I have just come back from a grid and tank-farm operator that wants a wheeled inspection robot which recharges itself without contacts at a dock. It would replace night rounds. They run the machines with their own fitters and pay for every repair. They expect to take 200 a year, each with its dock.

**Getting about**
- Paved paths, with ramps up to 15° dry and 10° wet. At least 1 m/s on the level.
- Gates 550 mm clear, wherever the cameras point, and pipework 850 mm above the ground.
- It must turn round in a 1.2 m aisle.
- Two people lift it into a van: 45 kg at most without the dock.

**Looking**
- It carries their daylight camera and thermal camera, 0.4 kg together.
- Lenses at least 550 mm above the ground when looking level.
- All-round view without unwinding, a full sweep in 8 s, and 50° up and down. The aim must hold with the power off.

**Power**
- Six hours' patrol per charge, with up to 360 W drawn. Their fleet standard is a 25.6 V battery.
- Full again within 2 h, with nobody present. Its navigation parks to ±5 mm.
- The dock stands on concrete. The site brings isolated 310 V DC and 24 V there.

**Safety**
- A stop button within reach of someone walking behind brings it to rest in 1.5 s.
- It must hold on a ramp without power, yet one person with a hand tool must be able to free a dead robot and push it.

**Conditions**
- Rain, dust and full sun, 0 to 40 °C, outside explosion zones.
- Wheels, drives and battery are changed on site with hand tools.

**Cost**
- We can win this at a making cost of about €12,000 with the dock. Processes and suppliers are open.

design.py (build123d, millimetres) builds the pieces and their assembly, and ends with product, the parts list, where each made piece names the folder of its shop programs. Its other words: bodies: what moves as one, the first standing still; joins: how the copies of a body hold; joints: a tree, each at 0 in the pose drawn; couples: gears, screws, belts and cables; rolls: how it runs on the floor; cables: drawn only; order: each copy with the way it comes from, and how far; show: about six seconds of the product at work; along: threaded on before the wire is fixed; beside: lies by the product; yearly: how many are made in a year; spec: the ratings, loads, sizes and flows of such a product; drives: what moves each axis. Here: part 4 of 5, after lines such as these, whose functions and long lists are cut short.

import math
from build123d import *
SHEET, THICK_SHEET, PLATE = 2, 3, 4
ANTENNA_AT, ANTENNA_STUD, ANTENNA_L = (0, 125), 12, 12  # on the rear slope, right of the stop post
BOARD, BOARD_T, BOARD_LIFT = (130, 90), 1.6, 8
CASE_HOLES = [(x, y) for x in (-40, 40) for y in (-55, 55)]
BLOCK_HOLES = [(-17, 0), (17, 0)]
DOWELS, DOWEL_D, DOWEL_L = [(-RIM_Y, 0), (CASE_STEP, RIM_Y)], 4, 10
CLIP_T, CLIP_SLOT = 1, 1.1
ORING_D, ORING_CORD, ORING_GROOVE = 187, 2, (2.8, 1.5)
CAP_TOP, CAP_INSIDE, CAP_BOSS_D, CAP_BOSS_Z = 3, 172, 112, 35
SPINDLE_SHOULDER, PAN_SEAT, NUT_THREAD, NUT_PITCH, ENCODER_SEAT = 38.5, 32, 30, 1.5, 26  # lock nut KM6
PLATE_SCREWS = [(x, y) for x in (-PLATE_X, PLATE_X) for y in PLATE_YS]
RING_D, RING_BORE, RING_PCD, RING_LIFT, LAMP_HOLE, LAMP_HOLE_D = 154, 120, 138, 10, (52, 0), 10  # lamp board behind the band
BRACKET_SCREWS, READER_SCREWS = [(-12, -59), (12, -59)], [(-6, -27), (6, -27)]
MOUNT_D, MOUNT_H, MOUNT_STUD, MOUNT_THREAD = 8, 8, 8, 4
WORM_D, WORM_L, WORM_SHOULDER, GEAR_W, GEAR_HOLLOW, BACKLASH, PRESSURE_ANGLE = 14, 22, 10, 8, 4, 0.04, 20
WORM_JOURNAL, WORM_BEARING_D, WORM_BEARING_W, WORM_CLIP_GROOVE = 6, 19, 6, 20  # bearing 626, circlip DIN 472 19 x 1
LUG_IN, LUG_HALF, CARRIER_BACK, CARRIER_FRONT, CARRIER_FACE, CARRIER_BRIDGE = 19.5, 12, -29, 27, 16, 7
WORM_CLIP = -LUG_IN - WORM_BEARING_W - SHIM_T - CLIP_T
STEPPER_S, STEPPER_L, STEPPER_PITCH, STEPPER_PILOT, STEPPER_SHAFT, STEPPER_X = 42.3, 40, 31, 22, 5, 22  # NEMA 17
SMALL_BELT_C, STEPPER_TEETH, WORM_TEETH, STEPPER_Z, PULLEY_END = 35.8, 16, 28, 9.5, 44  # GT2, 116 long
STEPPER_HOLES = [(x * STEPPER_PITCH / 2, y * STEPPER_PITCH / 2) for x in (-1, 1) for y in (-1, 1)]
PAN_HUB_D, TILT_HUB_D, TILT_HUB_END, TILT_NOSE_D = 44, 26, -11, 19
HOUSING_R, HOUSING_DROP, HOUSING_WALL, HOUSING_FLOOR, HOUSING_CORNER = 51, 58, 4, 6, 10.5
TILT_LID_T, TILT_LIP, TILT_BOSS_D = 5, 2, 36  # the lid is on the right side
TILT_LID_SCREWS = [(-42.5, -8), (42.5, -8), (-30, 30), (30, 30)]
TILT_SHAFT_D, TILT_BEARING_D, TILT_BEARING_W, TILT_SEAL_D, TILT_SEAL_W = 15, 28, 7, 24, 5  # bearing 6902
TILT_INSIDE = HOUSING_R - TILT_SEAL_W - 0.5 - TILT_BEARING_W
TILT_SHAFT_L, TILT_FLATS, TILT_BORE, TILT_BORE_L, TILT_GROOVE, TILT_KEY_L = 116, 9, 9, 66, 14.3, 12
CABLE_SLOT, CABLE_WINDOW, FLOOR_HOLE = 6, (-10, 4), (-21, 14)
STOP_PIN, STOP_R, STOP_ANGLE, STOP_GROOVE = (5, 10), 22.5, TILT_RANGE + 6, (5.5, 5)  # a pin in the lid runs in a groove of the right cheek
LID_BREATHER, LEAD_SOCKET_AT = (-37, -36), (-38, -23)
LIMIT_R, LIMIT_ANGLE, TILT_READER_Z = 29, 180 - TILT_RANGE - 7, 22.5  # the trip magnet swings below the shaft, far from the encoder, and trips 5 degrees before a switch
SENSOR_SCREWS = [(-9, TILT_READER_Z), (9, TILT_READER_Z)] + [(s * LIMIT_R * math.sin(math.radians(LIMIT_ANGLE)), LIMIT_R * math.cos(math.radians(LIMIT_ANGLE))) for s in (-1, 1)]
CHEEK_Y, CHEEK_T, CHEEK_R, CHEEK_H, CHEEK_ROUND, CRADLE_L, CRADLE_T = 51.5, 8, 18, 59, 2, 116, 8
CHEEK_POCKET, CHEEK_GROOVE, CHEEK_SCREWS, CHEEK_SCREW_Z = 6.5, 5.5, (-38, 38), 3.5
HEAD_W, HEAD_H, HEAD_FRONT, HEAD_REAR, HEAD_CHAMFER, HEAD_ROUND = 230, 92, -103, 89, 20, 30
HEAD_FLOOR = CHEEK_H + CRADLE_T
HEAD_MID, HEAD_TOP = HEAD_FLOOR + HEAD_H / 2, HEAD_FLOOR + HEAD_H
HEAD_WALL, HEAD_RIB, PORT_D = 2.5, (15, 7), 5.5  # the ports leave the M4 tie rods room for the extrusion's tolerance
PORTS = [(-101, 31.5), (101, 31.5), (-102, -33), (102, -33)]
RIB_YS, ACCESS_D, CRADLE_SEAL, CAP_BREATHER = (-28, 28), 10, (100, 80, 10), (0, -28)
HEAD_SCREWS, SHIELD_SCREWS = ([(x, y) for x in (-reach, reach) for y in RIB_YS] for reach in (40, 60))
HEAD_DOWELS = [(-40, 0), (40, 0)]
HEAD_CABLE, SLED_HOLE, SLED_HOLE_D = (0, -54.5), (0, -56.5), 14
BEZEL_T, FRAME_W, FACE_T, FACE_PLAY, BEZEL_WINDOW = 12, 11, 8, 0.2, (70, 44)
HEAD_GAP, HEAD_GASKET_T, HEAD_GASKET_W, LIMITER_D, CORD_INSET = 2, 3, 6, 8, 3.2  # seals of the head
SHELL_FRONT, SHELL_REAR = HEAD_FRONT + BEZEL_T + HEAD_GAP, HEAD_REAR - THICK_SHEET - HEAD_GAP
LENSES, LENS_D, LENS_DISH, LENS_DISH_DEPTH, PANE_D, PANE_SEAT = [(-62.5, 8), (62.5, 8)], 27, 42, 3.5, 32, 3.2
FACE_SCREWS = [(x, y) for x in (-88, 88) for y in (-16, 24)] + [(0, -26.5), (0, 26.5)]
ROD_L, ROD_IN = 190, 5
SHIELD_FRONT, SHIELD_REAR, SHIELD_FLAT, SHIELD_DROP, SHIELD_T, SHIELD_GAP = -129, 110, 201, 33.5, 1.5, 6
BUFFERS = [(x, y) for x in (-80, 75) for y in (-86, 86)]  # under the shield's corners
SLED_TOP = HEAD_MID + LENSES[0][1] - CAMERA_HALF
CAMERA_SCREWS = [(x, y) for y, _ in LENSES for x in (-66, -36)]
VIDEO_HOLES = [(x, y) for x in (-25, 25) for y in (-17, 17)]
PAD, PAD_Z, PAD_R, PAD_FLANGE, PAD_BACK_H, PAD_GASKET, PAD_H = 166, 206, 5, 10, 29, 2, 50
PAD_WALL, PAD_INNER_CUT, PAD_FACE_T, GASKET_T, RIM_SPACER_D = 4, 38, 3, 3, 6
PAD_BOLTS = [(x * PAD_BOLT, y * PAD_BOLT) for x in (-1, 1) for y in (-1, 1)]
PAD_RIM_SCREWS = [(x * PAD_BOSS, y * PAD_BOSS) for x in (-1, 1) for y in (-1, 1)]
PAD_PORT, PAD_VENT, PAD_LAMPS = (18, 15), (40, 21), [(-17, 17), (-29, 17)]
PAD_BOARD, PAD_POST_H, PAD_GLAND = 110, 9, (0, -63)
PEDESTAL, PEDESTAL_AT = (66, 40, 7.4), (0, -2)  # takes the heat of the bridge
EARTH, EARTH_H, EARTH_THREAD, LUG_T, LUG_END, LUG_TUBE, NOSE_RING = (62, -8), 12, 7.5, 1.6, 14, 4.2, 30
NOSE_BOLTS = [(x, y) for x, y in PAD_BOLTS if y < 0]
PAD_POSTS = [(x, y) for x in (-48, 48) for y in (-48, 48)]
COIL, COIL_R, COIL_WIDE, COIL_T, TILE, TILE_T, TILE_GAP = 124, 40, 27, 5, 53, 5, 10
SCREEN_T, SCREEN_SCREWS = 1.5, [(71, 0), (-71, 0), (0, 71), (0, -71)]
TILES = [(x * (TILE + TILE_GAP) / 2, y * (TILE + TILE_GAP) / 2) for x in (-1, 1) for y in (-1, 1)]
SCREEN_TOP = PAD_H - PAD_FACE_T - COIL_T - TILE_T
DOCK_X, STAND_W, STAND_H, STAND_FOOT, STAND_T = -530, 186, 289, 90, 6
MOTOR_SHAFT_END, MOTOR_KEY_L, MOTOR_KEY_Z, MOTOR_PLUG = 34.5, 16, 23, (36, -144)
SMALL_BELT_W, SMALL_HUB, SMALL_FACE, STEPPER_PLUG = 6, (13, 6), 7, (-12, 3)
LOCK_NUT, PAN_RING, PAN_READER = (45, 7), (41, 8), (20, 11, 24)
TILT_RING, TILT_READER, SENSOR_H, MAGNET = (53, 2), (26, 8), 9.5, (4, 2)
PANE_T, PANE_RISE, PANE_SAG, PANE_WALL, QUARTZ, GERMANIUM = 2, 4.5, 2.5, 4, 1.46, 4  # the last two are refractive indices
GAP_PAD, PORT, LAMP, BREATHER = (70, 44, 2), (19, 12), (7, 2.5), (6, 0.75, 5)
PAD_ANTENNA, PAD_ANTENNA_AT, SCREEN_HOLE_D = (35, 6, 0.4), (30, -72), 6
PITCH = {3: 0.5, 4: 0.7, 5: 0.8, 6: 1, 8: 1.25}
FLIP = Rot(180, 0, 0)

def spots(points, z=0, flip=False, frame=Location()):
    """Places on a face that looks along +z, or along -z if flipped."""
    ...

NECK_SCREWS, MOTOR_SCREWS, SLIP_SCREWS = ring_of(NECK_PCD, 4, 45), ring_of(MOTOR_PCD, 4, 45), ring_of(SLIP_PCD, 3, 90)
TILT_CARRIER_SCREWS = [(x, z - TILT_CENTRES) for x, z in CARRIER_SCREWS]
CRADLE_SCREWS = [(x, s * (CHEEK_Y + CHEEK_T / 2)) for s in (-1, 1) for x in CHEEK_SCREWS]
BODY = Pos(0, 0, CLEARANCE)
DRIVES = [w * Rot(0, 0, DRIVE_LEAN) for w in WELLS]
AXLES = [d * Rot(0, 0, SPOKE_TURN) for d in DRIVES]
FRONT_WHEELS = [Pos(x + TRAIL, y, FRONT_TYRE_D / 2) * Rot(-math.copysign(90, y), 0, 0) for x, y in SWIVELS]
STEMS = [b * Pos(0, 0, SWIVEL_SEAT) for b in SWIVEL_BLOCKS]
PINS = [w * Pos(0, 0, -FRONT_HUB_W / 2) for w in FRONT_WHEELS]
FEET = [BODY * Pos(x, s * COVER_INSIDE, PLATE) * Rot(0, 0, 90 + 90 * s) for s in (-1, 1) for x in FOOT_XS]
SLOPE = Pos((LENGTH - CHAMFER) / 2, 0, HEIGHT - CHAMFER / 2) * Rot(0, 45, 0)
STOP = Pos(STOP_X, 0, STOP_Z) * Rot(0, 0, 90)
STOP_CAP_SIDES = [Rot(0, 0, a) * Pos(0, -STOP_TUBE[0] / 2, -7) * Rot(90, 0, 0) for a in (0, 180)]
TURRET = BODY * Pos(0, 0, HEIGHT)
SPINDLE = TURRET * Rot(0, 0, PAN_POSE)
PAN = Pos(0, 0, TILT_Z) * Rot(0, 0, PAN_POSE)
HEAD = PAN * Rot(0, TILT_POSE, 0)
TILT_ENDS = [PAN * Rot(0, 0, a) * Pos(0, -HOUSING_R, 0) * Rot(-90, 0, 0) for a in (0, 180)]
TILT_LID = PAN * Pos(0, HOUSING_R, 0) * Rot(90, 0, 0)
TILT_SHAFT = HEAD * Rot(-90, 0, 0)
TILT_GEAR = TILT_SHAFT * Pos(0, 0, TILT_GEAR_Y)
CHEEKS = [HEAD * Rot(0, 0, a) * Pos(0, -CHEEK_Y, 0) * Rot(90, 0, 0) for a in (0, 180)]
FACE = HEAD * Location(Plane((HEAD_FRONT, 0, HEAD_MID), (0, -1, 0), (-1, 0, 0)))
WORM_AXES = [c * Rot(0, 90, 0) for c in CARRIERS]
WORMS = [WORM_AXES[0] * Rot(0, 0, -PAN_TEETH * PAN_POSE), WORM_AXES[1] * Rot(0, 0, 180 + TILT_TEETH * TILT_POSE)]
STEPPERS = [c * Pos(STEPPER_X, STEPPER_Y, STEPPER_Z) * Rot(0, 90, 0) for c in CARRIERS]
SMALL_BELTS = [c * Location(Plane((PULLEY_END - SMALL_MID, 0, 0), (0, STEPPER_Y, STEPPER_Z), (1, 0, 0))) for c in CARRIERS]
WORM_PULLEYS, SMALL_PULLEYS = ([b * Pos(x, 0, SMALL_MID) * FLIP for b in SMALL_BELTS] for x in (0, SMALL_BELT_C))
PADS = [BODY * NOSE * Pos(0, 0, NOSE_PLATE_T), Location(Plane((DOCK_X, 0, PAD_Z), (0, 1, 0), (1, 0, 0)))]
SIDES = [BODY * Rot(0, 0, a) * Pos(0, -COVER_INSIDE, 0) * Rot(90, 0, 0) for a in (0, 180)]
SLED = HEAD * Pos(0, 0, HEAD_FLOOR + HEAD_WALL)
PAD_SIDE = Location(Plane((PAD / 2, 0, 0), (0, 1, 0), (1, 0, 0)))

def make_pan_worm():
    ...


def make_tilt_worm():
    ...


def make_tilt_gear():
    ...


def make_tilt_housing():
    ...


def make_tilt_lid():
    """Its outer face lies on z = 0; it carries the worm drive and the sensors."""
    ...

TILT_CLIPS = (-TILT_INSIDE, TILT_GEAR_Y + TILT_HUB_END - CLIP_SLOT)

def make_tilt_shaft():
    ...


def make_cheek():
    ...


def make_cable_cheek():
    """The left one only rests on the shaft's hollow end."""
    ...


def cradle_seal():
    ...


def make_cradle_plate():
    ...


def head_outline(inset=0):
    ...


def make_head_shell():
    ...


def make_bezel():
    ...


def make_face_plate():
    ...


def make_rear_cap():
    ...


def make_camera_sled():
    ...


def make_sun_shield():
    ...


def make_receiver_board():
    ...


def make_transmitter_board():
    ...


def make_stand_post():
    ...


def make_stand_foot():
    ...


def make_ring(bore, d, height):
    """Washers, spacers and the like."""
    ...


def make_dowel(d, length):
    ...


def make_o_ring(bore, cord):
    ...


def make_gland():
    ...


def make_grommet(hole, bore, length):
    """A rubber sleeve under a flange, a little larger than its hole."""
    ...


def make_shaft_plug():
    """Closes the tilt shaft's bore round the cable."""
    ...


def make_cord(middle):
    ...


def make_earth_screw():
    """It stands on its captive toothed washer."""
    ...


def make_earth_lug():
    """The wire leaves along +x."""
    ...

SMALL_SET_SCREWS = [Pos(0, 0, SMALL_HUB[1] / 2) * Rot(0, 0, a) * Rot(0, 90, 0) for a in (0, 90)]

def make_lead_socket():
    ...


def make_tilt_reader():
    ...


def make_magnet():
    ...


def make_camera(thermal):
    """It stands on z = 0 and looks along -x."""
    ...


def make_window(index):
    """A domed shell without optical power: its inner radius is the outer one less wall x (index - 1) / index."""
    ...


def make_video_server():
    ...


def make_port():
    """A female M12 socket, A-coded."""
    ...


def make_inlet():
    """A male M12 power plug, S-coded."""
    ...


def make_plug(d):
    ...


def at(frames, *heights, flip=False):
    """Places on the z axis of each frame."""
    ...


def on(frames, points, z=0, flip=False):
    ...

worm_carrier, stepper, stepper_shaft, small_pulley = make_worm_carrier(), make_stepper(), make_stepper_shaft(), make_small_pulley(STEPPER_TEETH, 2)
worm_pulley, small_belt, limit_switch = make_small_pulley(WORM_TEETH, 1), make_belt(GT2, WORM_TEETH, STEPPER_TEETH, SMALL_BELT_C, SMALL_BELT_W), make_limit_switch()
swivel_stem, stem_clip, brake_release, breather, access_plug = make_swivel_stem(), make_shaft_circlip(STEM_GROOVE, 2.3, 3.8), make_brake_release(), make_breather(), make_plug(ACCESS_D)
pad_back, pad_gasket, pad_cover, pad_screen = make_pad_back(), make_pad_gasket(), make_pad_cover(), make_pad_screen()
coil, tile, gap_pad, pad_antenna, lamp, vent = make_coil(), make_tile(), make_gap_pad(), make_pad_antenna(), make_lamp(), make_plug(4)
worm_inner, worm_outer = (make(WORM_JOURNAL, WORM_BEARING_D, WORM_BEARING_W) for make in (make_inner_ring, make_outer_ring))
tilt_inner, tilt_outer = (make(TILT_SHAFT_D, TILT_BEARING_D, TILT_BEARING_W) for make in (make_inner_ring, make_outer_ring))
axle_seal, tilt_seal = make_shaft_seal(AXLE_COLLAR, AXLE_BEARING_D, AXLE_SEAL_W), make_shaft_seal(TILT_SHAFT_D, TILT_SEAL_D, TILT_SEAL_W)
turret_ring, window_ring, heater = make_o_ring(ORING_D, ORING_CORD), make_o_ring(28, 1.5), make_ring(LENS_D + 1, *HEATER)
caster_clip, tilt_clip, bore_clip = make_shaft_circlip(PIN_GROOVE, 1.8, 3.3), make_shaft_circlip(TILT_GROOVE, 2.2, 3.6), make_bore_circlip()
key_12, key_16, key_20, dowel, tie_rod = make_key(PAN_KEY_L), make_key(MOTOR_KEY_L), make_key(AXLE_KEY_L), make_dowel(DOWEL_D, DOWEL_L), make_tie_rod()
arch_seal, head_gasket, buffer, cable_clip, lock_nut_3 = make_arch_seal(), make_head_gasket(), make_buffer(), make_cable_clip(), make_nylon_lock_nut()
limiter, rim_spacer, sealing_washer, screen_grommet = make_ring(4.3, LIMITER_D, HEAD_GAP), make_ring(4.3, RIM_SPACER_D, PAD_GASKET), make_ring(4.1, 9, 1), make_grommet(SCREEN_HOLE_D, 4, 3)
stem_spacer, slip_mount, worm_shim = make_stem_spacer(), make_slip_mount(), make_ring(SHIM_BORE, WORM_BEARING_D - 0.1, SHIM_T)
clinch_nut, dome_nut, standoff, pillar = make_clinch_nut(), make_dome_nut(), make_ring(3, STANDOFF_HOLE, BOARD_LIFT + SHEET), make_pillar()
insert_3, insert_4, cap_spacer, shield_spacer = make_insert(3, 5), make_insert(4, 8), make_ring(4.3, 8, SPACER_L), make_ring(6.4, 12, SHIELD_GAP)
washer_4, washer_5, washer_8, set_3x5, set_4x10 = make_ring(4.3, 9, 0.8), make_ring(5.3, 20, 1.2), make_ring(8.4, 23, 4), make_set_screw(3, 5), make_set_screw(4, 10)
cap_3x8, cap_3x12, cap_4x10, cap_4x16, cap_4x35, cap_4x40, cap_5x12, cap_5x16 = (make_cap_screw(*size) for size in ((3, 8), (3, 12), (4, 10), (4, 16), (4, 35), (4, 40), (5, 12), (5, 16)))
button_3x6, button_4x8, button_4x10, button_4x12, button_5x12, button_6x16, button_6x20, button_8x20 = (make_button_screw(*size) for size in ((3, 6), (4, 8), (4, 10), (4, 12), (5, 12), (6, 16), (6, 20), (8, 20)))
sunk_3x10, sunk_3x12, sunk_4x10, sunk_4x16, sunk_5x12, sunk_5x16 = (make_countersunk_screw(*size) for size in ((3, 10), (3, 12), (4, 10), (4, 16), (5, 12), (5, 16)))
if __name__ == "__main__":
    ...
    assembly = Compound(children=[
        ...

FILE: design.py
        *[place * cap_4x10 for place in on([TURRET], PLATE_SCREWS, -PLATE - 0.8, True)],  # Plate screw
        *[place * sealing_washer for place in on([TILT_LID], TILT_CARRIER_SCREWS, 0, True)],  # Sealing washer
        *[place * button_4x12 for place in on([TILT_LID], TILT_CARRIER_SCREWS, -1, True)],  # Carrier screw
        WORMS[0] * make_pan_worm(),  # Pan worm-1
        WORMS[1] * make_tilt_worm(),  # Tilt worm-1
        *[place * worm_inner for place in at(WORM_AXES, LUG_IN, -LUG_IN - WORM_BEARING_W)],  # Worm bearing inner
        *[place * worm_outer for place in at(WORM_AXES, LUG_IN, -LUG_IN - WORM_BEARING_W)],  # Worm bearing outer
        *[place * worm_shim for place in at(WORM_AXES, WORM_CLIP + CLIP_T)],  # Worm shim
        *[place * bore_clip for place in at(WORM_AXES, WORM_CLIP)],  # Worm circlip
        *[place * stepper for place in STEPPERS],  # Stepper
        *[place * stepper_shaft for place in STEPPERS],  # Stepper shaft
        *[place * cap_3x8 for place in on(STEPPERS, STEPPER_HOLES, CARRIER_FRONT - STEPPER_X)],  # Stepper screw
        *[place * small_pulley for place in SMALL_PULLEYS],  # Small pulley
        *[place * worm_pulley for place in WORM_PULLEYS],  # Worm pulley
        *[place * set_3x5 for place in at([pulley * hole for pulley in SMALL_PULLEYS + WORM_PULLEYS for hole in SMALL_SET_SCREWS], STEPPER_SHAFT / 2 + 5)],  # Pulley set screw
        *[place * small_belt for place in SMALL_BELTS],  # Small belt

        PAN * make_tilt_housing(),  # Tilt housing-1
        *[place * cap_4x35 for place in on([SPINDLE], NECK_SCREWS, CAP_BOSS_Z, True)],  # Neck screw
        TILT_LID * make_tilt_lid(),  # Tilt lid-1
        *[place * sunk_3x12 for place in on([TILT_LID], TILT_LID_SCREWS, 0, True)],  # Tilt lid screw
        *[place * tilt_seal for place in TILT_ENDS],  # Tilt seal
        *[place * tilt_inner for place in at(TILT_ENDS, HOUSING_R - TILT_INSIDE - TILT_BEARING_W)],  # Tilt bearing inner
        *[place * tilt_outer for place in at(TILT_ENDS, HOUSING_R - TILT_INSIDE - TILT_BEARING_W)],  # Tilt bearing outer
        TILT_LID * Pos(0, TILT_READER_Z, TILT_LID_T) * make_tilt_reader(),  # Tilt encoder reader-1
        *[place * limit_switch for place in on([TILT_LID], SENSOR_SCREWS[2:], TILT_LID_T)],  # Limit switch
        *[place * sunk_3x10 for place in on([TILT_LID], SENSOR_SCREWS, 0, True)],  # Sensor screw
        TILT_LID * Pos(0, STOP_R, TILT_LID_T - STOP_PIN[1]) * make_dowel(*STOP_PIN),  # Stop pin-1
        TILT_LID * Pos(*LEAD_SOCKET_AT, TILT_LID_T) * make_lead_socket(),  # Lead socket-1
        *[place * breather for place in on([TILT_LID], [LID_BREATHER], 0, True) + on([FACE], [CAP_BREATHER], HEAD_FRONT - HEAD_REAR, True)],  # Breather
        TILT_SHAFT * make_tilt_shaft(),  # Tilt shaft-1
        TILT_SHAFT * Pos(0, 0, -40) * make_shaft_plug(),  # Shaft plug-1
        *[place * tilt_clip for place in at([TILT_SHAFT], TILT_CLIPS[0], TILT_CLIPS[1] + CLIP_SLOT - CLIP_T)],  # Tilt circlip
        TILT_GEAR * make_tilt_gear(),  # Tilt gear-1
        TILT_GEAR * Pos(0, 0, GEAR_W / 2) * make_ring(TILT_HUB_D + 0.05, *TILT_RING),  # Tilt encoder ring-1
        TILT_GEAR * Pos(0, LIMIT_R, GEAR_W / 2) * make_magnet(),  # Trip magnet-1

        CHEEKS[0] * make_cable_cheek(),  # Cable cheek-1
        CHEEKS[1] * make_cheek(),  # Cheek-1
        CHEEKS[1] * Pos(0, 0.02 - TILT_FLATS / 2 - 10, CHEEK_SCREW_Z) * Rot(90, 0, 0) * set_4x10,  # Cheek set screw-1
        HEAD * Pos(0, 0, HEAD_FLOOR) * make_cradle_plate(),  # Cradle plate-1
        *[place * cap_3x12 for place in on([HEAD], CRADLE_SCREWS, HEAD_FLOOR - 3.5)],  # Cradle screw
        HEAD * Pos(0, 0, HEAD_FLOOR - ORING_GROOVE[1] / 2) * make_cord(cradle_seal()),  # Cradle cord-1
        *[place * dowel for place in on([HEAD], HEAD_DOWELS, HEAD_FLOOR - DOWEL_L / 2)],  # Head dowel
        HEAD * Pos(0, 0, HEAD_MID) * make_head_shell(),  # Head shell-1
        HEAD * Pos(*HEAD_CABLE, HEAD_FLOOR + HEAD_WALL) * make_grommet(CABLE_SLOT, 3, CRADLE_T + 2),  # Head grommet-1
        SLED * make_camera_sled(),  # Camera sled-1
        HEAD * Pos(*SLED_HOLE, SLED_TOP) * make_grommet(SLED_HOLE_D, 12, SHEET + 2),  # Sled grommet-1
        *[place * cap_5x12 for place in on([SLED], HEAD_SCREWS, SHEET)],  # Head screw
        *[place * access_plug for place in on([HEAD], HEAD_SCREWS, HEAD_TOP)],  # Access plug
        *[place * standoff for place in on([SLED], VIDEO_HOLES)],  # Sled standoff
        SLED * Pos(0, 0, BOARD_LIFT + SHEET) * make_video_server(),  # Video server-1
        *[place * button_3x6 for place in on([SLED], VIDEO_HOLES, BOARD_LIFT + SHEET + BOARD_T)],  # Server screw
        HEAD * Pos(0, LENSES[0][0], SLED_TOP) * make_camera(False),  # Camera-1
        HEAD * Pos(0, LENSES[1][0], SLED_TOP) * make_camera(True),  # Thermal camera-1
        *[place * button_3x6 for place in on([HEAD], CAMERA_SCREWS, SLED_TOP - SHEET, True)],  # Camera screw
        FACE * make_bezel(),  # Bezel-1
        FACE * make_face_plate(),  # Face plate-1
        FACE * Pos(0, 0, ORING_GROOVE[1] / 2 - FACE_T) * make_cord(head_outline(FRAME_W + CORD_INSET)),  # Face cord-1
        *[place * cap_3x8 for place in on([FACE], FACE_SCREWS, -BEZEL_T, True)],  # Face screw
        FACE * Pos(*LENSES[1], -FACE_T) * make_window(QUARTZ),  # Glass window-1
        FACE * Pos(*LENSES[0], -FACE_T) * make_window(GERMANIUM),  # Germanium window-1
        *[place * window_ring for place in on([FACE], LENSES, (PANE_SEAT + PANE_T) / 2 - FACE_T)],  # Window O-ring
        *[place * heater for place in on([FACE], LENSES, -BEZEL_T, True)],  # Window heater
        *[place * tie_rod for place in on([FACE], PORTS, ROD_IN - BEZEL_T)],  # Tie rod
        *[place * head_gasket for place in at([FACE], -BEZEL_T - HEAD_GASKET_T, HEAD_FRONT - HEAD_REAR + THICK_SHEET)],  # Head gasket
        *[place * limiter for x in (SHELL_FRONT, SHELL_REAR + HEAD_GAP) for place in on([FACE], PORTS, HEAD_FRONT - x)],  # Rod spacer
        FACE * Pos(0, 0, HEAD_FRONT - HEAD_REAR) * make_rear_cap(),  # Rear cap-1
        *[place * washer_4 for place in on([FACE], PORTS, HEAD_FRONT - HEAD_REAR, True)],  # Rod washer
        *[place * dome_nut for place in on([FACE], PORTS, HEAD_FRONT - HEAD_REAR - 0.8, True)],  # Dome nut
        *[place * buffer for place in on([HEAD], BUFFERS, HEAD_TOP)],  # Shield buffer
        *[place * shield_spacer for place in on([HEAD], SHIELD_SCREWS, HEAD_TOP)],  # Shield spacer
        HEAD * Pos(0, 0, HEAD_TOP + SHIELD_GAP) * make_sun_shield(),  # Sun shield-1
        *[place * button_6x16 for place in on([HEAD], SHIELD_SCREWS, HEAD_TOP + SHIELD_GAP + SHIELD_T)],  # Shield screw

        *[place * pad_back for place in PADS],  # Pad back
        *[place * cap_5x16 for place in on(PADS[:1], NOSE_BOLTS, PAD_FLANGE) + on(PADS[1:], PAD_BOLTS, PAD_FLANGE)],  # Pad bolt
        PADS[0] * Pos(*PAD_GLAND) * FLIP * make_gland(),  # Gland-1
        PADS[0] * Pos(*PAD_GLAND, ORING_GROOVE[1] / 2) * make_o_ring(NOSE_RING, ORING_CORD),  # Nose O-ring-1
        PADS[1] * Pos(*PAD_GLAND) * FLIP * make_plug(16),  # Blind plug-1
        PADS[1] * Pos(*EARTH, EARTH_H) * Rot(0, 0, 90) * make_earth_lug(),  # Earth lug-1
        PADS[1] * Pos(*EARTH, EARTH_H + LUG_T) * make_earth_screw(),  # Earth screw-1
        PADS[0] * PAD_SIDE * Pos(*PAD_PORT) * make_port(),  # Port-1
        PADS[1] * PAD_SIDE * Pos(*PAD_PORT) * make_inlet(),  # Inlet-1
        *[place * vent for place in on([p * PAD_SIDE for p in PADS], [PAD_VENT])],  # Vent
        *[place * lamp for place in on([p * PAD_SIDE for p in PADS], PAD_LAMPS[:1])],  # Green lamp
        *[place * lamp for place in on([p * PAD_SIDE for p in PADS], PAD_LAMPS[1:])],  # Red lamp
        *[place * gap_pad for place in on(PADS, [PEDESTAL_AT], PEDESTAL[2])],  # Thermal pad
        PADS[0] * Pos(0, 0, PAD_POST_H) * make_receiver_board(),  # Receiver board-1
        PADS[1] * Pos(0, 0, PAD_POST_H) * make_transmitter_board(),  # Transmitter board-1
        *[place * button_3x6 for place in on(PADS, PAD_POSTS, PAD_POST_H + BOARD_T)],  # Pad board screw
        *[place * pad_gasket for place in at(PADS, PAD_BACK_H)],  # Pad gasket
        *[place * rim_spacer for place in on(PADS, PAD_RIM_SCREWS, PAD_BACK_H)],  # Rim spacer
        *[place * pad_cover for place in PADS],  # Pad cover
        *[place * insert_4 for place in on(PADS, PAD_RIM_SCREWS, PAD_BACK_H + PAD_GASKET, True)],  # Rim insert
        *[place * cap_4x35 for place in on(PADS, PAD_RIM_SCREWS, 5, True)],  # Rim screw

        PADS[0] * Pos(0, 0, SCREEN_TOP + TILE_T) * coil,  # Receiver coil-1
        PADS[1] * Pos(0, 0, SCREEN_TOP + TILE_T) * coil,  # Transmitter coil-1
        *[place * tile for place in on(PADS, TILES, SCREEN_TOP)],  # Ferrite tile
        *[place * pad_antenna for place in on(PADS, [PAD_ANTENNA_AT], PAD_H - PAD_FACE_T, True)],  # Pad antenna
        *[place * pad_screen for place in at(PADS, SCREEN_TOP)],  # Pad screen
        *[place * screen_grommet for place in on(PADS, [PAD_ANTENNA_AT], SCREEN_TOP)],  # Screen grommet
        *[place * insert_3 for place in on(PADS, SCREEN_SCREWS, SCREEN_TOP, True)],  # Screen insert
        *[place * button_3x6 for place in on(PADS, SCREEN_SCREWS, SCREEN_TOP - SCREEN_T, True)],  # Screen screw
        PADS[1] * make_stand_post(),  # Stand post-1
        Pos(DOCK_X, 0, 0) * make_stand_foot(),  # Stand foot-1
    ])


# ================================================================ Product
def made(count, material, finish, **more):
    return dict(count=count, material=material, finish=finish, **more)


def standard(count, size):
    return dict(count=count, bought=size)


def bought(count, name, material, finish, grams, *threads, **more):
    return dict(count=count, bought=name, material=material, finish=finish, grams=grams, **({"threads": [t for group in threads for t in group]} if threads else {}), **more)


def thread(d, places, depth, pitch=None, male=False):
    """Threads that run from each place along its -z."""
    return [{"male": male, "d": d, "pitch": pitch or PITCH[d], "from": xyz(p), "to": xyz(p, 0, 0, -depth)} for p in places]


def xyz(frame, *point):
    return [round(v, 3) for v in (frame * Pos(*point or (0, 0, 0))).position]


def way(frame, *vector):
    return [round(v, 5) for v in (frame * Pos(*vector or (0, 0, 1))).position - frame.position]


SHEET_AL, BAR_AL, STAINLESS, RUBBER = "aluminium 5052-H32", "aluminium 6061-T6", "stainless steel 303", "rubber"
WHITE, PALE, TREAD, BLACK = "#f2f2f0 paint", "#dfe3f4 paint", "#4b4b4b rubber", "black plastic"
GEARMOTOR = "brushless DC gear motor 24 V 150 W, 100 rpm, with 12 N m spring brake and hand release, Hall sensors and 1000-line encoder"  # 3000 rpm through a 30:1 planetary gearhead
STEPPER = "hybrid stepper motor NEMA 17, 40 long, 1.7 A, 0.42 N m, with socket"
STOP_BUTTON, MAIN_SWITCH = "latching mushroom emergency stop, 22 mm panel hole, two NC contacts 24 V", "battery isolator switch 48 V 50 A, 22 mm panel hole"
SLIP_RING, PAN_BEARING = "capsule slip ring 22 mm, 18 circuits 2 A, with Ethernet and a keyed plug on its rotor", "ball bearing 6807-2RS, 35 x 47 x 7"
ORIGIN = [Location()]

PIECES = {
    "Floor": made(1, SHEET_AL, WHITE), "Tub left": made(1, SHEET_AL, WHITE), "Tub right": made(1, SHEET_AL, WHITE), "Tub tail": made(1, SHEET_AL, WHITE),
    "Well wall": made(2, SHEET_AL, WHITE), "Well arch": made(2, SHEET_AL, WHITE),
    "Cover roof": made(1, SHEET_AL, WHITE), "Cover side left": made(1, SHEET_AL, WHITE), "Cover side right": made(1, SHEET_AL, WHITE),
    "Bridge": made(1, SHEET_AL, WHITE), "Cover foot": made(6, SHEET_AL, WHITE),
    "Battery tray": made(1, SHEET_AL, "aluminium"), "Battery strap": made(1, SHEET_AL, "aluminium"), "Battery pad": made(1, "foam", "black foam"), "Deck": made(1, SHEET_AL, "aluminium"),
    "Power board": made(1, "FR4", "green"), "Control board": made(1, "FR4", "green"), "Lamp board": made(1, "FR4", "green"),
    "Receiver board": made(1, "FR4", "green"), "Transmitter board": made(1, "FR4", "green"),
    "Belt case": made(2, BAR_AL, "aluminium"), "Case lid": made(2, BAR_AL, "aluminium"), "Motor plate": made(2, BAR_AL, "aluminium"),
    "Axle": made(2, STAINLESS, "stainless steel"), "Seal sleeve": made(2, STAINLESS, "stainless steel"),
    "Wheel": made(2, "aluminium A356", PALE), "Tyre": made(2, RUBBER, TREAD), "Hub cap": made(2, "acetal (POM)", "#dfe3f4 plastic"),
    "Swivel block": made(2, BAR_AL, "aluminium"), "Caster pin": made(2, STAINLESS, "stainless steel"),
    "Caster leg left": made(1, "structural steel S355", PALE), "Caster leg right": made(1, "structural steel S355", PALE),  # the plate is cold-forming S355MC, which folds at a radius of its thickness
    "Front hub": made(2, "PET", "#dfe3f4 plastic"), "Front tyre": made(2, RUBBER, TREAD), "Front cap": made(2, "acetal (POM)", "#dfe3f4 plastic"),
    "Turret base": made(1, BAR_AL, WHITE), "Band": made(1, "acrylic", "#f00a0a plastic"), "Turret cap": made(1, BAR_AL, WHITE),
    "Spindle": made(1, STAINLESS, "polished stainless steel"), "Ring bracket": made(1, SHEET_AL, "aluminium"), "Worm carrier": made(2, BAR_AL, "aluminium"),
    "Pan worm": made(1, "case-hardening steel 16MnCr5", "steel"), "Tilt worm": made(1, "case-hardening steel 16MnCr5", "steel"),
    "Pan gear": made(1, "phosphor bronze", "bronze"), "Tilt gear": made(1, "phosphor bronze", "bronze"),
    "Tilt housing": made(1, BAR_AL, WHITE), "Tilt lid": made(1, BAR_AL, WHITE), "Tilt shaft": made(1, STAINLESS, "stainless steel"),
    "Cheek": made(1, BAR_AL, WHITE), "Cradle plate": made(1, BAR_AL, WHITE), "Head shell": made(1, "aluminium 6063-T6", WHITE),
    "Bezel": made(1, BAR_AL, WHITE, threads=thread(4, spots(PORTS, -BEZEL_T, True), 7)), "Face plate": made(1, BAR_AL, "#1c1c1c paint"), "Rear cap": made(1, SHEET_AL, WHITE),
    "Head gasket": made(2, "foam", "white foam"), "Camera sled": made(1, SHEET_AL, "aluminium"), "Sun shield": made(1, SHEET_AL, WHITE),
    "Pad back": made(2, BAR_AL, "#7f8692 paint"), "Pad gasket": made(2, "foam", "black foam"), "Pad cover": made(2, "ASA", "#242424 plastic"), "Pad screen": made(2, SHEET_AL, "aluminium"),
    "Stand post": made(1, "stainless steel 304", "#a59e96 paint"), "Stand foot": made(1, "stainless steel 304", "#a59e96 paint"),
    "Swivel stem": made(2, STAINLESS, "stainless steel"), "Pan spacer": made(1, STAINLESS, "stainless steel"), "Carrier plate": made(1, SHEET_AL, "aluminium"), "Cable cheek": made(1, BAR_AL, WHITE),
    "Nose plate": made(1, SHEET_AL, WHITE), "Splash plate": made(2, SHEET_AL, "aluminium"), "Case gasket": made(2, "foam", "black foam"), "Stem spacer": made(2, BAR_AL, "aluminium"),
    "Stop foot": made(1, BAR_AL, WHITE), "Stop post": made(1, "aluminium 6063-T6", WHITE), "Stop cap": made(1, BAR_AL, "yellow paint"),

    "Battery": bought(1, "lithium iron phosphate battery 25.6 V 25 Ah, with protection board and thermistor", "ABS", BLACK, 5800),
    "Motor driver": bought(1, "dual brushless motor driver 24 V, 2 x 20 A, with brake outputs, quick-stop input, 30.5 V brake chopper and CAN", "aluminium", "black paint", 450, thread(4, spots(CASE_HOLES, flip=True), 8)),
    "Computer": bought(1, "fanless computer 24 V 15 W, with inertial unit and radio", "aluminium", "dark grey paint", 800, thread(4, spots(CASE_HOLES, flip=True), 8)),
    "Contactor": bought(2, "DC contactor 50 A, coil 24 V", "PA6", BLACK, 120, thread(4, spots(BLOCK_HOLES, flip=True), 8)),
    "Safety relay": bought(1, "two-channel safety relay 24 V, with instant and 1.5 s off-delay contacts", "PA6", "yellow plastic", 150, thread(4, spots(BLOCK_HOLES, flip=True), 8)),
    "Fuse": bought(1, "MIDI fuse 40 A 58 V in its holder", "PA6", BLACK, 45, thread(4, spots(BLOCK_HOLES, flip=True), 8)),
    "Brake resistor": bought(1, "aluminium-housed brake resistor 6.8 ohm 100 W", "aluminium", "aluminium", 95, thread(4, spots(BLOCK_HOLES, flip=True), 8)),
    "Stop button body": bought(1, STOP_BUTTON, "PA6", BLACK, 14, thread(22, ORIGIN, 13, 1.5, True)),
    "Stop button head": bought(1, STOP_BUTTON, "PA6", "red plastic", 14),
    "Stop button nut": bought(1, STOP_BUTTON, "PA6", "grey plastic", 4, thread(22, [FLIP], 6, 1.5)),
    "Stop button contacts": bought(1, STOP_BUTTON, "PA6", "grey plastic", 28),
    "Main switch": bought(1, MAIN_SWITCH, "PA6", BLACK, 95, thread(22, [FLIP], 10, 1, True)),
    "Main switch key": bought(1, MAIN_SWITCH, "PA6", "red plastic", 4),
    "Main switch nut": bought(1, "hex lock nut M22x1, 26 across flats, 2.5 high", "brass", "nickel", 4.7, thread(22, [FLIP], 2.5, 1)),
    "Nose seal": bought(1, "EPDM sponge sealing strip, L section 3 x 9, 1070 long", "foam", "black foam", 10),
    "Tail seal": bought(1, "EPDM sponge sealing strip, L section 3 x 9, 490 long", "foam", "black foam", 5),
    "Arch seal": bought(2, "EPDM sponge sealing strip, L section 3 x 9, 260 long", "foam", "black foam", 2.6),
    "Gearmotor": bought(2, GEARMOTOR, "steel", "black paint", 2000, thread(5, spots(MOTOR_SCREWS), 12)),
    "Gearmotor shaft": bought(2, GEARMOTOR, "steel", "steel", 62, thread(5, at(ORIGIN, MOTOR_SHAFT_END), 13)),
    "Brake release": bought(2, GEARMOTOR, "steel", "steel", 9),
    "Motor pulley": bought(2, "timing pulley HTD 5M, 34 teeth, 25 mm belt, one flange, bore 14, keyway", "aluminium 6061", "aluminium", 145),
    "Axle pulley": bought(2, "timing pulley HTD 5M, 34 teeth, 25 mm belt, one flange, bore 17, keyway", "aluminium 6061", "aluminium", 145),
    "Drive belt": bought(2, "timing belt round-tooth 5 mm, 25 wide, endless, 320 long, 64 teeth", RUBBER, "black rubber", 29, flexible=True),
    "Axle seal": bought(2, "rotary shaft seal 22 x 35 x 7, type A, nbr", RUBBER, "black rubber", 9),
    "Neck seal": bought(1, "rotary shaft seal 60 x 80 x 8, type A, nbr", RUBBER, "black rubber", 38.7),
    "Tilt seal": bought(2, "rotary shaft seal 15 x 24 x 5, type A, nbr", RUBBER, "black rubber", 3),
    "Motor key": bought(2, "parallel key DIN6885 A 5 x 5 x 16, steel C45", "steel C45", "bright steel", 2.93),
    "Axle key": bought(4, "parallel key DIN6885 A 5 x 5 x 20, steel C45", "steel C45", "bright steel", 3.71),
    "Gear key": bought(2, "parallel key DIN6885 A 5 x 5 x 12, steel C45", "steel C45", "bright steel", 2.14),
    "Pulley washer": bought(2, "large or penny washer M5, 20 x 1.2, zinc steel", "mild steel", "zinc steel", 2.75),
    "Wheel washer": bought(2, "heavy washer DIN 6340 M8, 23 x 4, tempered steel", "steel C45", "zinc steel", 11.3),
    "Turret grommet": bought(1, "rubber sleeve grommet for a 10 mm hole, 10 x 8 x 6", RUBBER, "black rubber", 0.5),
    "Sled grommet": bought(1, "rubber sleeve grommet for a 14 mm hole, 14 x 12 x 4", RUBBER, "black rubber", 0.5),
    "Screen grommet": bought(2, "rubber sleeve grommet for a 6 mm hole, 6 x 4 x 3", RUBBER, "black rubber", 0.2),
    "Head grommet": bought(1, "slit rubber sleeve grommet for a 6 mm hole, 6 x 3 x 10", RUBBER, "black rubber", 0.3),
    "Shaft plug": bought(1, "slit rubber sealing insert 10 x 8 for a 3 mm cable", RUBBER, "black rubber", 0.7),
    "Face cord": bought(1, "EPDM sealing cord 2 thick, 500 long, vulcanised endless", RUBBER, "black rubber", 1.8),
    "Cradle cord": bought(1, "EPDM sealing cord 2 thick, 343 long, vulcanised endless", RUBBER, "black rubber", 1.2),
    "Sealing washer": bought(4, "bonded sealing washer M4, 9 x 1, stainless with an EPDM lip", "stainless steel", "stainless steel", 0.4),
    "Access plug": bought(4, "self-sealing screw plug M10 x 1 with hexagon socket", "brass", "nickel", 2.1, thread(ACCESS_D, ORIGIN, PAD_WALL, 1, True)),
    **{name: bought(count, "screw-in membrane vent M6 x 0.75, with seal", "PA6", "white plastic", 0.6, thread(BREATHER[0], ORIGIN, BREATHER[2], BREATHER[1], True)) for name, count in (("Breather", 2), ("Floor vent", 1))},
    "Key plug": bought(2, "rubber blanking grommet for a 10 mm hole in 2 mm sheet", RUBBER, "black rubber", 0.6),
    "Slip ring mount": bought(3, "silicone vibration mount 8 x 8, 30 Shore A, steel stud M3 x 8 and steel thread M3", "silicone", "black rubber", 1.3, thread(3, ORIGIN, MOUNT_STUD, male=True), thread(3, at(ORIGIN, MOUNT_H), MOUNT_THREAD)),
    "Worm shim": bought(2, "shim ring DIN 988 13 x 19, 0.5 thick or as picked", "steel", "bright steel", 0.6),
    "Splash spacer": bought(10, "aluminium round spacer M4 x 4, plain, outside 6", "aluminium", "plain aluminium", 0.15),
    "Shield buffer": bought(4, "white silicone bumper 12 x 6, self-adhesive", "silicone", "white rubber", 0.7),
    "Cable clip": bought(3, "self-adhesive cable clip for two 6 mm cables", "PA6", "white plastic", 0.8),
    "Earth lug": bought(1, "bare ring terminal 2.5 mm2, M4", "copper, tinned", "tin", 1.2),
    "Earth screw": bought(1, "button-head earthing screw M4 x 8 with captive toothed washer", "steel", "zinc steel", 1.4, thread(4, ORIGIN, 7.5, male=True)),
    "Rod spacer": bought(8, "aluminium round spacer M4 x 2, plain, outside 8", "aluminium", "plain aluminium", 0.2),
    "Rim spacer": bought(8, "aluminium round spacer M4 x 2, plain, outside 6", "aluminium", "plain aluminium", 0.07),
    "Stem circlip": bought(2, "shaft circlip DIN 471 17 x 1, groove 16.2 x 1.1", "spring steel", "blackened spring steel", 0.82, flexible=True),
    "Caster circlip": bought(2, "shaft circlip DIN 471 12 x 1, groove 11.5 x 1.1", "spring steel", "blackened spring steel", 0.5, flexible=True),
    "Tilt circlip": bought(2, "shaft circlip DIN 471 15 x 1, groove 14.3 x 1.1", "spring steel", "blackened spring steel", 0.72, flexible=True),
    "Worm circlip": bought(2, "bore circlip DIN 472 19 x 1, groove 20 x 1.1", "spring steel", "blackened spring steel", 0.8, flexible=True),
    "Cap spacer": bought(4, "aluminium round spacer M4 x 30, plain, outside 8", "aluminium", "plain aluminium", 2.9),
    "Shield spacer": bought(4, "aluminium round spacer M6 x 6, plain, outside 12", "aluminium", "plain aluminium", 1.3),
    "Pillar": bought(3, "brass board pillar M3 x 10 with a 6 mm stud", "brass", "brass", 2.23, thread(3, ORIGIN, 6, male=True), thread(3, at(ORIGIN, RING_LIFT), 6)),
    "Antenna": bought(1, "screw-mount puck antenna 2.4 and 5 GHz, 50 across, sealed, stud M12 x 1", "ASA", BLACK, 45, thread(ANTENNA_STUD, ORIGIN, ANTENNA_L, 1, True)),
    "Antenna nut": bought(1, "hex lock nut M12x1, 17 across flats, 3 high", "brass", "nickel", 3.5, thread(ANTENNA_STUD, [FLIP], 3, 1)),
    "Pad antenna": bought(2, "adhesive flex antenna 2.4 GHz", "PET", BLACK, 0.2),
    "Neck socket": bought(1, "keyed 18-pole socket 20 mm, with three leads and their plugs", "PA6", BLACK, 8),
    "Lead socket": bought(1, "self-adhesive coupler for two keyed 5 mm plugs, 12 V and single-pair Ethernet", "PA6", BLACK, 3),
    "Pan bearing inner": bought(2, PAN_BEARING, "bearing steel", "steel", 11), "Pan bearing outer": bought(2, PAN_BEARING, "bearing steel", "steel", 18),
    "Lock nut": bought(1, "self-locking slotted shaft nut KM6, M30 x 1.5", "steel", "steel", 44, thread(NUT_THREAD, [FLIP], LOCK_NUT[1], NUT_PITCH)),
    "Pan encoder ring": bought(1, "magnetic encoder ring 41, bore 26, absolute 18 bit", "steel", "dark grey paint", 45),
    "Pan encoder reader": bought(1, "magnetic encoder reader 5 V, absolute 18 bit", "PA6", BLACK, 8, thread(3, spots([(x, 0) for x, _ in READER_SCREWS], flip=True), 6)),
    "Tilt encoder ring": bought(1, "magnetic encoder disc 53, bore 26, absolute 18 bit", "steel", "dark grey paint", 22),
    "Tilt encoder reader": bought(1, "axial magnetic encoder reader 5 V, absolute 18 bit", "PA6", BLACK, 4, thread(3, spots([(x, 0) for x, _ in SENSOR_SCREWS[:2]], flip=True), 6)),
    "Limit switch": bought(2, "Hall sensor switch 5 V", "PA6", BLACK, 1.5, thread(3, [FLIP], 6)),
    "Slip ring": bought(1, SLIP_RING, "ABS", BLACK, 35), "Slip ring rotor": bought(1, SLIP_RING, "ABS", BLACK, 10),
    "Stepper": bought(2, STEPPER, "laminated steel", "black paint", 276, thread(3, spots(STEPPER_HOLES), 4.5)), "Stepper shaft": bought(2, STEPPER, STAINLESS, "ground steel", 4.1),
    "Small pulley": bought(2, "timing pulley GT2, 16 teeth, 6 mm belt, bore 5", "aluminium 6061", "aluminium", 3.3, thread(3, at(SMALL_SET_SCREWS, SMALL_HUB[0] / 2), 4)),
    "Worm pulley": bought(2, "timing pulley GT2, 28 teeth, 6 mm belt, one flange, bore 5", "aluminium 6061", "aluminium", 7.5, thread(3, at(SMALL_SET_SCREWS, SMALL_HUB[0] / 2), 4)),
    "Small belt": bought(2, "timing belt round-tooth 2 mm, 6 wide, endless, 116 long, 58 teeth", RUBBER, "black rubber", 0.8, flexible=True),
    "Camera": bought(1, "block camera 12 V 3 W, 2 megapixels, 4 mm lens", "aluminium", "black paint", 230, thread(3, spots([(x, 0) for x, _ in CAMERA_SCREWS[:2]], flip=True), 6)),
    "Thermal camera": bought(1, "thermal camera 12 V 2 W, 320 x 240, 4.7 mm lens in an insulated mount", "aluminium", "black paint", 170, thread(3, spots([(x, 0) for x, _ in CAMERA_SCREWS[:2]], flip=True), 6)),
    "Video server": bought(1, "two-channel video server module 12 V 3 W, single-pair Ethernet, two switched outputs", "FR4", "green", 30),
    "Glass window": bought(1, "coated quartz dome window 32, afocal", "glass", "#303236 glass", 6.1), "Germanium window": bought(1, "germanium dome window 32, afocal, hard carbon coat", "glass", "#303236 glass", 14.8),
    "Window heater": bought(2, "self-regulating foil heater ring 12 V 2 W, with thermostat and thermal fuse", "PET", "orange plastic", 0.5),
    # On tiles and screen, 25 apart, the coils couple by 0.29. The receiver's resonates with 282 nF at 87 kHz and the transmitter's with 36 nF at 78: both make the current lag at 85 kHz.
    "Receiver coil": bought(1, "litz wire coil 124 x 124 x 5, 8 turns, 11.8 uH in its pad, 25 A", "copper", "copper", 230),
    "Transmitter coil": bought(1, "litz wire coil 124 x 124 x 5, 25 turns, 116 uH in its pad, 6 A, with 10k thermistor", "copper", "copper", 230),
    "Ferrite tile": bought(8, "ferrite tile 53 x 53 x 5", "ferrite", "dark grey paint", 67),
    "Thermal pad": bought(2, "insulating thermal gap pad 70 x 44 x 2, 3 W/mK, 10 kV", "silicone", "light blue rubber", 17),
    "Port": bought(1, "signal socket M12, A-coded, female, 4 poles, 60 V, 2 A, for a panel thread M16", "brass", "nickel", 18, thread(16, ORIGIN, 8, 1.5, True)),
    "Inlet": bought(1, "power connector M12, S-coded, male, 3 poles and earth, 630 V, 12 A, for a panel thread M16", "brass", "nickel", 18, thread(16, ORIGIN, 8, 1.5, True)),
    "Blind plug": bought(1, "self-sealing screw plug M16 x 1.5 with hexagon socket", "brass", "nickel", 5, thread(16, ORIGIN, PAD_WALL, 1.5, True)),
    "Vent": bought(2, "screw-in membrane vent M4", "stainless steel", BLACK, 0.3, thread(4, ORIGIN, PAD_WALL, male=True)),
    "Green lamp": bought(2, "pilot lamp 6 mm, LED 24 V, green", "PC", "#35a060 plastic", 1.5, thread(6, ORIGIN, 10, 0.75, True)),
    "Red lamp": bought(2, "pilot lamp 6 mm, LED 24 V, red", "PC", "#c8503c plastic", 1.5, thread(6, ORIGIN, 10, 0.75, True)),
    **{f"{name} bearing {ring}": standard(count, f"BEARING {size}") for name, count, size in (("Axle", 4, 6003), ("Swivel", 4, 6003), ("Caster", 4, 6001), ("Worm", 4, 626), ("Tilt", 2, 6902)) for ring in ("inner", "outer")},
    **{name: standard(count, size) for size, uses in {
        "CLINCH M5": {"Well nut": 8, "Foot nut": 6, "Nose nut": 2, "Strap nut": 4, "Deck nut": 4}, "STANDOFF M3x10": {"Deck standoff": 12, "Sled standoff": 4},
        "INSERT M3x5": {"Screen insert": 8}, "INSERT M4x8": {"Rim insert": 8}, "DIN1587 M4": {"Dome nut": 4}, "ROD M4x190": {"Tie rod": 4}, "ISO2338 4x10": {"Dowel": 4, "Head dowel": 2}, "ISO2338 5x10": {"Stop pin": 1},
        "ISO7089 M4": {"Tension washer": 8, "Plate washer": 4}, "NYLON M4": {"Rod washer": 4}, "ISO10511 M3": {"Slip ring nut": 3}, "ORING 30x2": {"Nose O-ring": 1},
        "ORING 187x2": {"Turret O-ring": 3}, "ORING 28x1.5": {"Window O-ring": 2}, "GLAND M16": {"Gland": 1}, "MAGNET 4x2": {"Trip magnet": 1},
        "ISO4026 M3x5": {"Pulley set screw": 8}, "ISO4026 M4x10": {"Cheek set screw": 1},
        "ISO4762 M3x8": {"Stepper screw": 8, "Face screw": 6}, "ISO4762 M3x12": {"Cradle screw": 4}, "ISO4762 M4x10": {"Plate screw": 4}, "ISO4762 M4x16": {"Tension screw": 8},
        "ISO4762 M4x35": {"Neck screw": 4, "Rim screw": 8}, "ISO4762 M4x40": {"Turret cap screw": 4}, "ISO4762 M5x12": {"Head screw": 4}, "ISO4762 M5x16": {"Pad bolt": 6},
        "ISO7380 M4x10": {"Nose screw": 2, "Splash screw": 10}, "ISO7380 M3x6": {"Slip ring screw": 3, "Board screw": 12, "Lamp board screw": 3, "Reader screw": 2, "Server screw": 4, "Camera screw": 4, "Pad board screw": 8, "Screen screw": 8},
        "ISO7380 M4x8": {"Unit screw": 18, "Bracket screw": 2, "Stop foot screw": 4, "Stop cap screw": 2}, "ISO7380 M4x12": {"Carrier screw": 4}, "ISO7380 M5x12": {"Cover screw": 6, "Strap screw": 4, "Deck screw": 4, "Pulley screw": 2},
        "ISO7380 M6x16": {"Turret screw": 6, "Shield screw": 4}, "ISO7380 M6x20": {"Pin screw": 2}, "ISO7380 M8x20": {"Wheel screw": 2, "Stem screw": 2},
        "ISO10642 M3x10": {"Sensor screw": 4}, "ISO10642 M3x12": {"Tilt lid screw": 4}, "ISO10642 M4x10": {"Pan carrier screw": 4}, "ISO10642 M4x16": {"Lid screw": 8},
        "ISO10642 M5x12": {"Mount screw": 8, "Caster screw": 8}, "ISO10642 M5x16": {"Motor screw": 8},
    }.items() for name, count in uses.items()},
}


def every(*names):
    return [f"{name}-{k + 1}" for name in names for k in range(PIECES[name]["count"])]


def share(k, parts, *names):
    """The copies of the k-th of several like units."""
    return [copy for name in names for i, copy in enumerate(every(name)) if i * parts // PIECES[name]["count"] == k]


def half(k, *names):
    return share(k, 2, *names)


def joined(how, name, *hosts):
    """Each copy of a piece to its host, in even shares; a host is a copy or all copies of a piece."""
    hosts = [copy for host in hosts for copy in (every(host) if host in PIECES else [host])]
    return [[copy, host, how] for k, host in enumerate(hosts) for copy in share(k, len(hosts), name)]


def bearing(name, number):
    return [f"{name} bearing {ring}-{number}" for ring in ("inner", "outer")]


def hinge(name, on, frame, *axis, **more):
    return dict(name=name, type="hinge", on=on, moves=name, at=xyz(frame), axis=way(frame, *axis), **more)


def put(copies, frame=None, travel=0, *axis):
    """Copies come in along the frame's z, or the axis given; from behind if the travel is negative."""
    copies = [c for name in ([copies] if isinstance(copies, str) else copies) for c in (every(name) if name in PIECES else [name])]
    return {"put": copies} if frame is None else {"put": copies, "from": [math.copysign(1, travel) * v for v in way(frame, *axis)], "travel": abs(travel)}


def group(name, steps, *path):
    return [{"group": name, "steps": steps}, put(f"@{name}", *path)]


SIDE, AXES, COILS, X, Y = ("left", "right"), ("pan", "tilt"), ("Receiver coil", "Transmitter coil"), (1, 0, 0), (0, 1, 0)


def drive_steps(k):
    """Both bearings are pressed onto the axle by their inner rings, and slide into case and lid. The motor stands slid in while belt and pulley go on, and is then drawn out in its slots."""
    f, side = DRIVES[k], SIDE[k]
    motor = [put(half(k, "Gearmotor", "Gearmotor shaft", "Brake release")), put(half(k, "Motor plate"), f, 45), put(half(k, "Motor screw"), f, 20), put(half(k, "Motor key"), f, 10, *X)]
    shaft = [put(half(k, "Axle")), put(half(k, "Axle key")[:1], AXLES[k], 10, *X), put(half(k, "Axle pulley"), f, -50), put(bearing("Axle", 2 * k + 1), f, -15), put(bearing("Axle", 2 * k + 2), f, 55)]
    lid = [put(half(k, "Case lid")), put(half(k, "Axle seal"), f, 12)]
    unit = [put(half(k, "Belt case")), put(half(k, "Dowel"), f, 10),
            *group(f"{side} gearmotor", motor, f, -45), put(half(k, "Tension washer"), f, -175), put(half(k, "Tension screw"), f, -190),
            *group(f"{side} axle", shaft, f, 55), put(half(k, "Drive belt"), f, 85), put(half(k, "Motor pulley"), f, 40), put(half(k, "Pulley washer"), f, 15), put(half(k, "Pulley screw"), f, 25),
            *group(f"{side} lid", lid, f, 60), put(half(k, "Lid screw"), f, 20), put(half(k, "Seal sleeve"), f, 45), put(half(k, "Axle key")[1:], AXLES[k], 10, *X)]
    return [*group(f"{side} drive", unit, f, 290), put(half(k, "Mount screw"), f, 70),
            *group(f"{side} wheel", [put(half(k, "Wheel")), put(half(k, "Tyre"), f, 65)], f, 65), put(half(k, "Wheel washer"), f, 15), put(half(k, "Wheel screw"), f, 35), put(half(k, "Hub cap"), f, 15)]


def splash_steps(k):
    gasket = [put(half(k, "Case gasket")), put(half(k, "Splash spacer"), BODY, 10)]
    return [*group(f"{SIDE[k]} case gasket", gasket, BODY, -50), put(half(k, "Splash plate"), BODY, -50), put(half(k, "Splash screw", "Key plug"), BODY, -15)]


def caster_steps(k):
    """The bearings are pressed in by their outer rings; stem and pin slide through them."""
    f, stem, pin, side = FRONT_WHEELS[k], STEMS[k], PINS[k], SIDE[k]
    swivel = [put(half(k, "Swivel block")), put(bearing("Swivel", 2 * k + 1), stem, -35), put(half(k, "Swivel stem"), stem, -75), put(half(k, "Stem spacer"), stem, 45),
              put(bearing("Swivel", 2 * k + 2), stem, 35), put(half(k, "Stem circlip"), stem, 25)]
    wheel_steps = [put(half(k, "Front hub")), put(bearing("Caster", 2 * k + 1), pin, -35), put(bearing("Caster", 2 * k + 2), pin, 35), put(half(k, "Caster pin"), pin, -35),
                   put(half(k, "Caster circlip"), pin, 25), put(half(k, "Front cap"), f, 25), put(half(k, "Front tyre"), f, 45)]
    return [*group(f"{side} swivel", swivel, BODY, 80), put(half(k, "Caster screw"), BODY, -15), put(f"Caster leg {side}", BODY, -25), put(half(k, "Stem screw"), BODY, -35),
            *group(f"{side} front wheel", wheel_steps, f, 60), put(half(k, "Pin screw"), f, -25)]


def worm_steps(k):
    """The bearings are pressed onto the worm by their inner rings and slide into the carrier; the end play is gauged there, and the shim picked."""
    f = WORM_AXES[k]
    shaft = [put(("Pan worm", "Tilt worm")[k]), put(bearing("Worm", 2 * k + 1), f, 30), put(bearing("Worm", 2 * k + 2), f, -15)]
    return [put(half(k, "Worm carrier")), *group(f"{AXES[k]} worm shaft", shaft, f, -80), put(half(k, "Worm shim"), f, -10), put(half(k, "Worm circlip"), f, -10)]


def stepper_steps(k):
    """The belt goes on with the small pulley, and the worm's pulley slides into it."""
    f = WORM_AXES[k]
    looped = [put(half(k, "Small pulley")), {"put": half(k, "Small belt"), "path": [way(SMALL_BELTS[k], SMALL_BELT_C - 0.5, 0, 0), way(f, 0, 0, -10)]}]
    screws = [put(copy, pulley * hole, 10) for n, pulley in ((k, SMALL_PULLEYS[k]), (k + 2, WORM_PULLEYS[k])) for copy, hole in zip(share(n, 4, "Pulley set screw"), SMALL_SET_SCREWS)]
    return [put(half(k, "Stepper", "Stepper shaft"), f, -60), put(half(k, "Stepper screw"), f, 30), *group(f"{AXES[k]} belt", looped, f, 25), put(half(k, "Worm pulley"), f, 25), *screws]


def pad_steps(k):
    f, side = PADS[k], PADS[k] * PAD_SIDE
    cover = [put(half(k, "Pad cover")), put(half(k, "Rim insert", "Screen insert"), f, -15), put(COILS[k], f, -25), put(half(k, "Ferrite tile", "Pad antenna"), f, -20),
             *group(f"screen {k + 1}", [put(half(k, "Pad screen")), put(half(k, "Screen grommet"), f, 10)], f, -15), put(half(k, "Screen screw"), f, -15)]
    own = [put(["Gland", "Nose O-ring"], f, -15), put("Port", side, 15)] if k == 0 else [put("Blind plug", f, -15), put("Inlet", side, 15), put("Earth lug", f, 20), put("Earth screw", f, 30)]
    return [put(half(k, "Pad back")), *own, put(half(k, "Vent", "Green lamp", "Red lamp"), side, 15), put(half(k, "Thermal pad"), f, 30),
            put(("Receiver board", "Transmitter board")[k], f, 25), put(half(k, "Pad board screw"), f, 30), *group(f"gasket {k + 1}", [put(half(k, "Pad gasket")), put(half(k, "Rim spacer"), f, -10)], f, 10),
            *group(f"coil cover {k + 1}", cover, f, 25), put(half(k, "Rim screw"), f, -40)]


DECK_STEPS = [put("Deck"), put("Deck nut", BODY, 10), put("Deck standoff", BODY, 15), put("Cable clip", BODY, -10, *Y), put(["Power board", "Control board"], BODY, 15), put("Board screw", BODY, 15),
              put(["Motor driver", "Computer", "Contactor", "Safety relay", "Fuse", "Brake resistor"], BODY, 20), put("Unit screw", BODY, -15)]
# The video lead is threaded through the shaft by its 5 mm plug before the slit shaft plug closes round it. Both worms and gears get a tacky grease.
SHAFT_STEPS = [put("Tilt shaft"), put("Shaft plug", TILT_SHAFT, -30), put("Tilt circlip-1", TILT_SHAFT, -25), put("Tilt circlip-2", TILT_SHAFT, 45), put("Gear key-2", TILT_SHAFT, 10, *X), put("Tilt gear", TILT_SHAFT, 45), put(["Tilt encoder ring", "Trip magnet"], TILT_SHAFT, 30)]
LID_STEPS = [put("Tilt lid"), put(bearing("Tilt", 2), TILT_LID, 12), put(["Stop pin", "Breather-1"], TILT_LID, -12),
             put(["Tilt encoder reader", "Limit switch", "Lead socket"], TILT_LID, 15), put("Sensor screw", TILT_LID, -15),
             *group("tilt shaft", SHAFT_STEPS, TILT_LID, 30), *group("tilt worm drive", worm_steps(1) + stepper_steps(1), PAN, -50), put("Sealing washer", TILT_LID, -10), put("Carrier screw", TILT_LID, -15)]
SLED_STEPS = [put("Camera sled"), put(["Sled standoff", "Sled grommet"], HEAD, 15), put("Video server", HEAD, 30), put("Server screw", HEAD, 20), put(["Camera", "Thermal camera"], HEAD, 20), put("Camera screw", HEAD, -15)]
FACE_STEPS = [put("Face plate"), put(["Window O-ring", "Face cord"], FACE, -8), put(["Glass window", "Germanium window"], FACE, -10), put("Bezel", FACE, -15), put(["Face screw", "Window heater", "Tie rod"], FACE, -15),
              put(half(0, "Rod spacer"), FACE, -190), put("Head gasket-1", FACE, -190)]
# Bezel and rear cap are set flush with the shell before the dome nuts are tightened.
# The neck socket's leads are plugged into stepper, encoder and lead socket through the open side, before the lid goes home. Both seals go on last, greased, from outside.
HEAD_STEPS = [put("Tilt housing"), put(bearing("Tilt", 1), TILT_LID, -105), *group("spindle", [put("Spindle"), put("Neck socket", PAN, -25)], PAN, -10), put("Neck screw", PAN, -85),
              *group("tilt gearing", LID_STEPS, TILT_LID, -120), put("Tilt lid screw", TILT_LID, -15), *[put(half(k, "Tilt seal"), TILT_ENDS[k], -15) for k in (0, 1)],
              put("Cable cheek", CHEEKS[0], 12), put("Cheek", CHEEKS[1], 12), put("Cheek set screw", HEAD, -15),
              put("Cradle plate", HEAD, 10), put(["Cradle screw", "Cradle cord", "Head dowel"], HEAD, 20), put("Head shell", HEAD, 10), put("Head grommet", HEAD, 15),
              {"group": "cameras", "steps": SLED_STEPS}, {"put": ["@cameras"], "path": [way(HEAD, 0, 0, 3), way(HEAD, 190, 0, 0)]}, put("Head screw", HEAD, 105), put("Access plug", HEAD, 10),
              *group("face", FACE_STEPS, FACE, 200), put(half(1, "Rod spacer"), FACE, -15), *group("rear cap", [put("Rear cap"), put("Head gasket-2", FACE, 10), put("Breather-2", FACE, -10)], FACE, -15),
              put("Rod washer", FACE, -10), put("Dome nut", FACE, -15), put(["Shield spacer", "Shield buffer"], HEAD, 10), put("Sun shield", HEAD, 45), put("Shield screw", HEAD, 20)]
BRACKET_STEPS = [put("Ring bracket"), put("Slip ring mount", BODY, 15), put("Slip ring nut", BODY, -15), put(["Slip ring", "Slip ring rotor"], BODY, 35), put(["Pan encoder reader", "Slip ring screw"], BODY, 15), put("Reader screw", BODY, -30)]
MAST_STEPS = [put("Turret base"), put(bearing("Pan", 1), BODY, -12), put("Pan spacer", BODY, 25), put(bearing("Pan", 2), BODY, 12),
              put(["Pillar", "Turret grommet"], BODY, 25), put("Lamp board", BODY, 20), put("Lamp board screw", BODY, 20), put("Turret O-ring-1", BODY, 20), put("Band", BODY, 20), put("Cap spacer", BODY, 35),
              *group("turret cap", [put("Turret cap"), put(["Neck seal", "Turret O-ring-2"], BODY, -20)], BODY, 20), put("Turret cap screw", BODY, -80),
              *group("head", HEAD_STEPS, BODY, 100), put("Gear key-1", SPINDLE, 12, *X), put("Pan gear", BODY, -80), put("Lock nut", BODY, -60), put("Pan encoder ring", BODY, -50),
              {"group": "pan worm drive", "steps": [*worm_steps(0), put("Carrier plate", BODY, 10), put("Pan carrier screw", BODY, 15)]}, {"put": ["@pan worm drive"], "path": [[0, 13, 0], [0, 0, -50]]},
              put("Plate washer", BODY, -50), put("Plate screw", BODY, -55), *stepper_steps(0), *group("slip ring", BRACKET_STEPS, BODY, -80), put("Bracket screw", BODY, -70), put("Turret O-ring-3", BODY, -90)]
COVER_STEPS = [put("Cover roof"), put("Bridge", BODY, -40), *[put(f"Cover side {SIDE[k]}", SIDES[k], 10) for k in (0, 1)],
               *[step for k, foot in enumerate(FEET) for step in group(f"foot {k + 1}", [put(f"Cover foot-{k + 1}"), put(f"Foot nut-{k + 1}", BODY, 10)], foot, 20, *Y)],
               *group("stop post", [put("Stop foot"), put("Stop post", SLOPE, 20)], SLOPE, 20), put("Stop foot screw", SLOPE, -15),
               *group("stop button", [put("Stop cap"), put(["Stop button body", "Stop button head"], STOP, 20), put("Stop button nut", STOP, -20), put("Stop button contacts", STOP, -15)], STOP, 60),
               *[put(f"Stop cap screw-{k + 1}", STOP * side, 10) for k, side in enumerate(STOP_CAP_SIDES)], put("Antenna", SLOPE, 20), put("Antenna nut", SLOPE, -15),
               *group("mast", MAST_STEPS, BODY, 90), put("Turret screw", BODY, -25)]
RECEIVER_BOLTS, DOCK_BOLTS = every("Pad bolt")[:len(NOSE_BOLTS)], every("Pad bolt")[len(NOSE_BOLTS):]
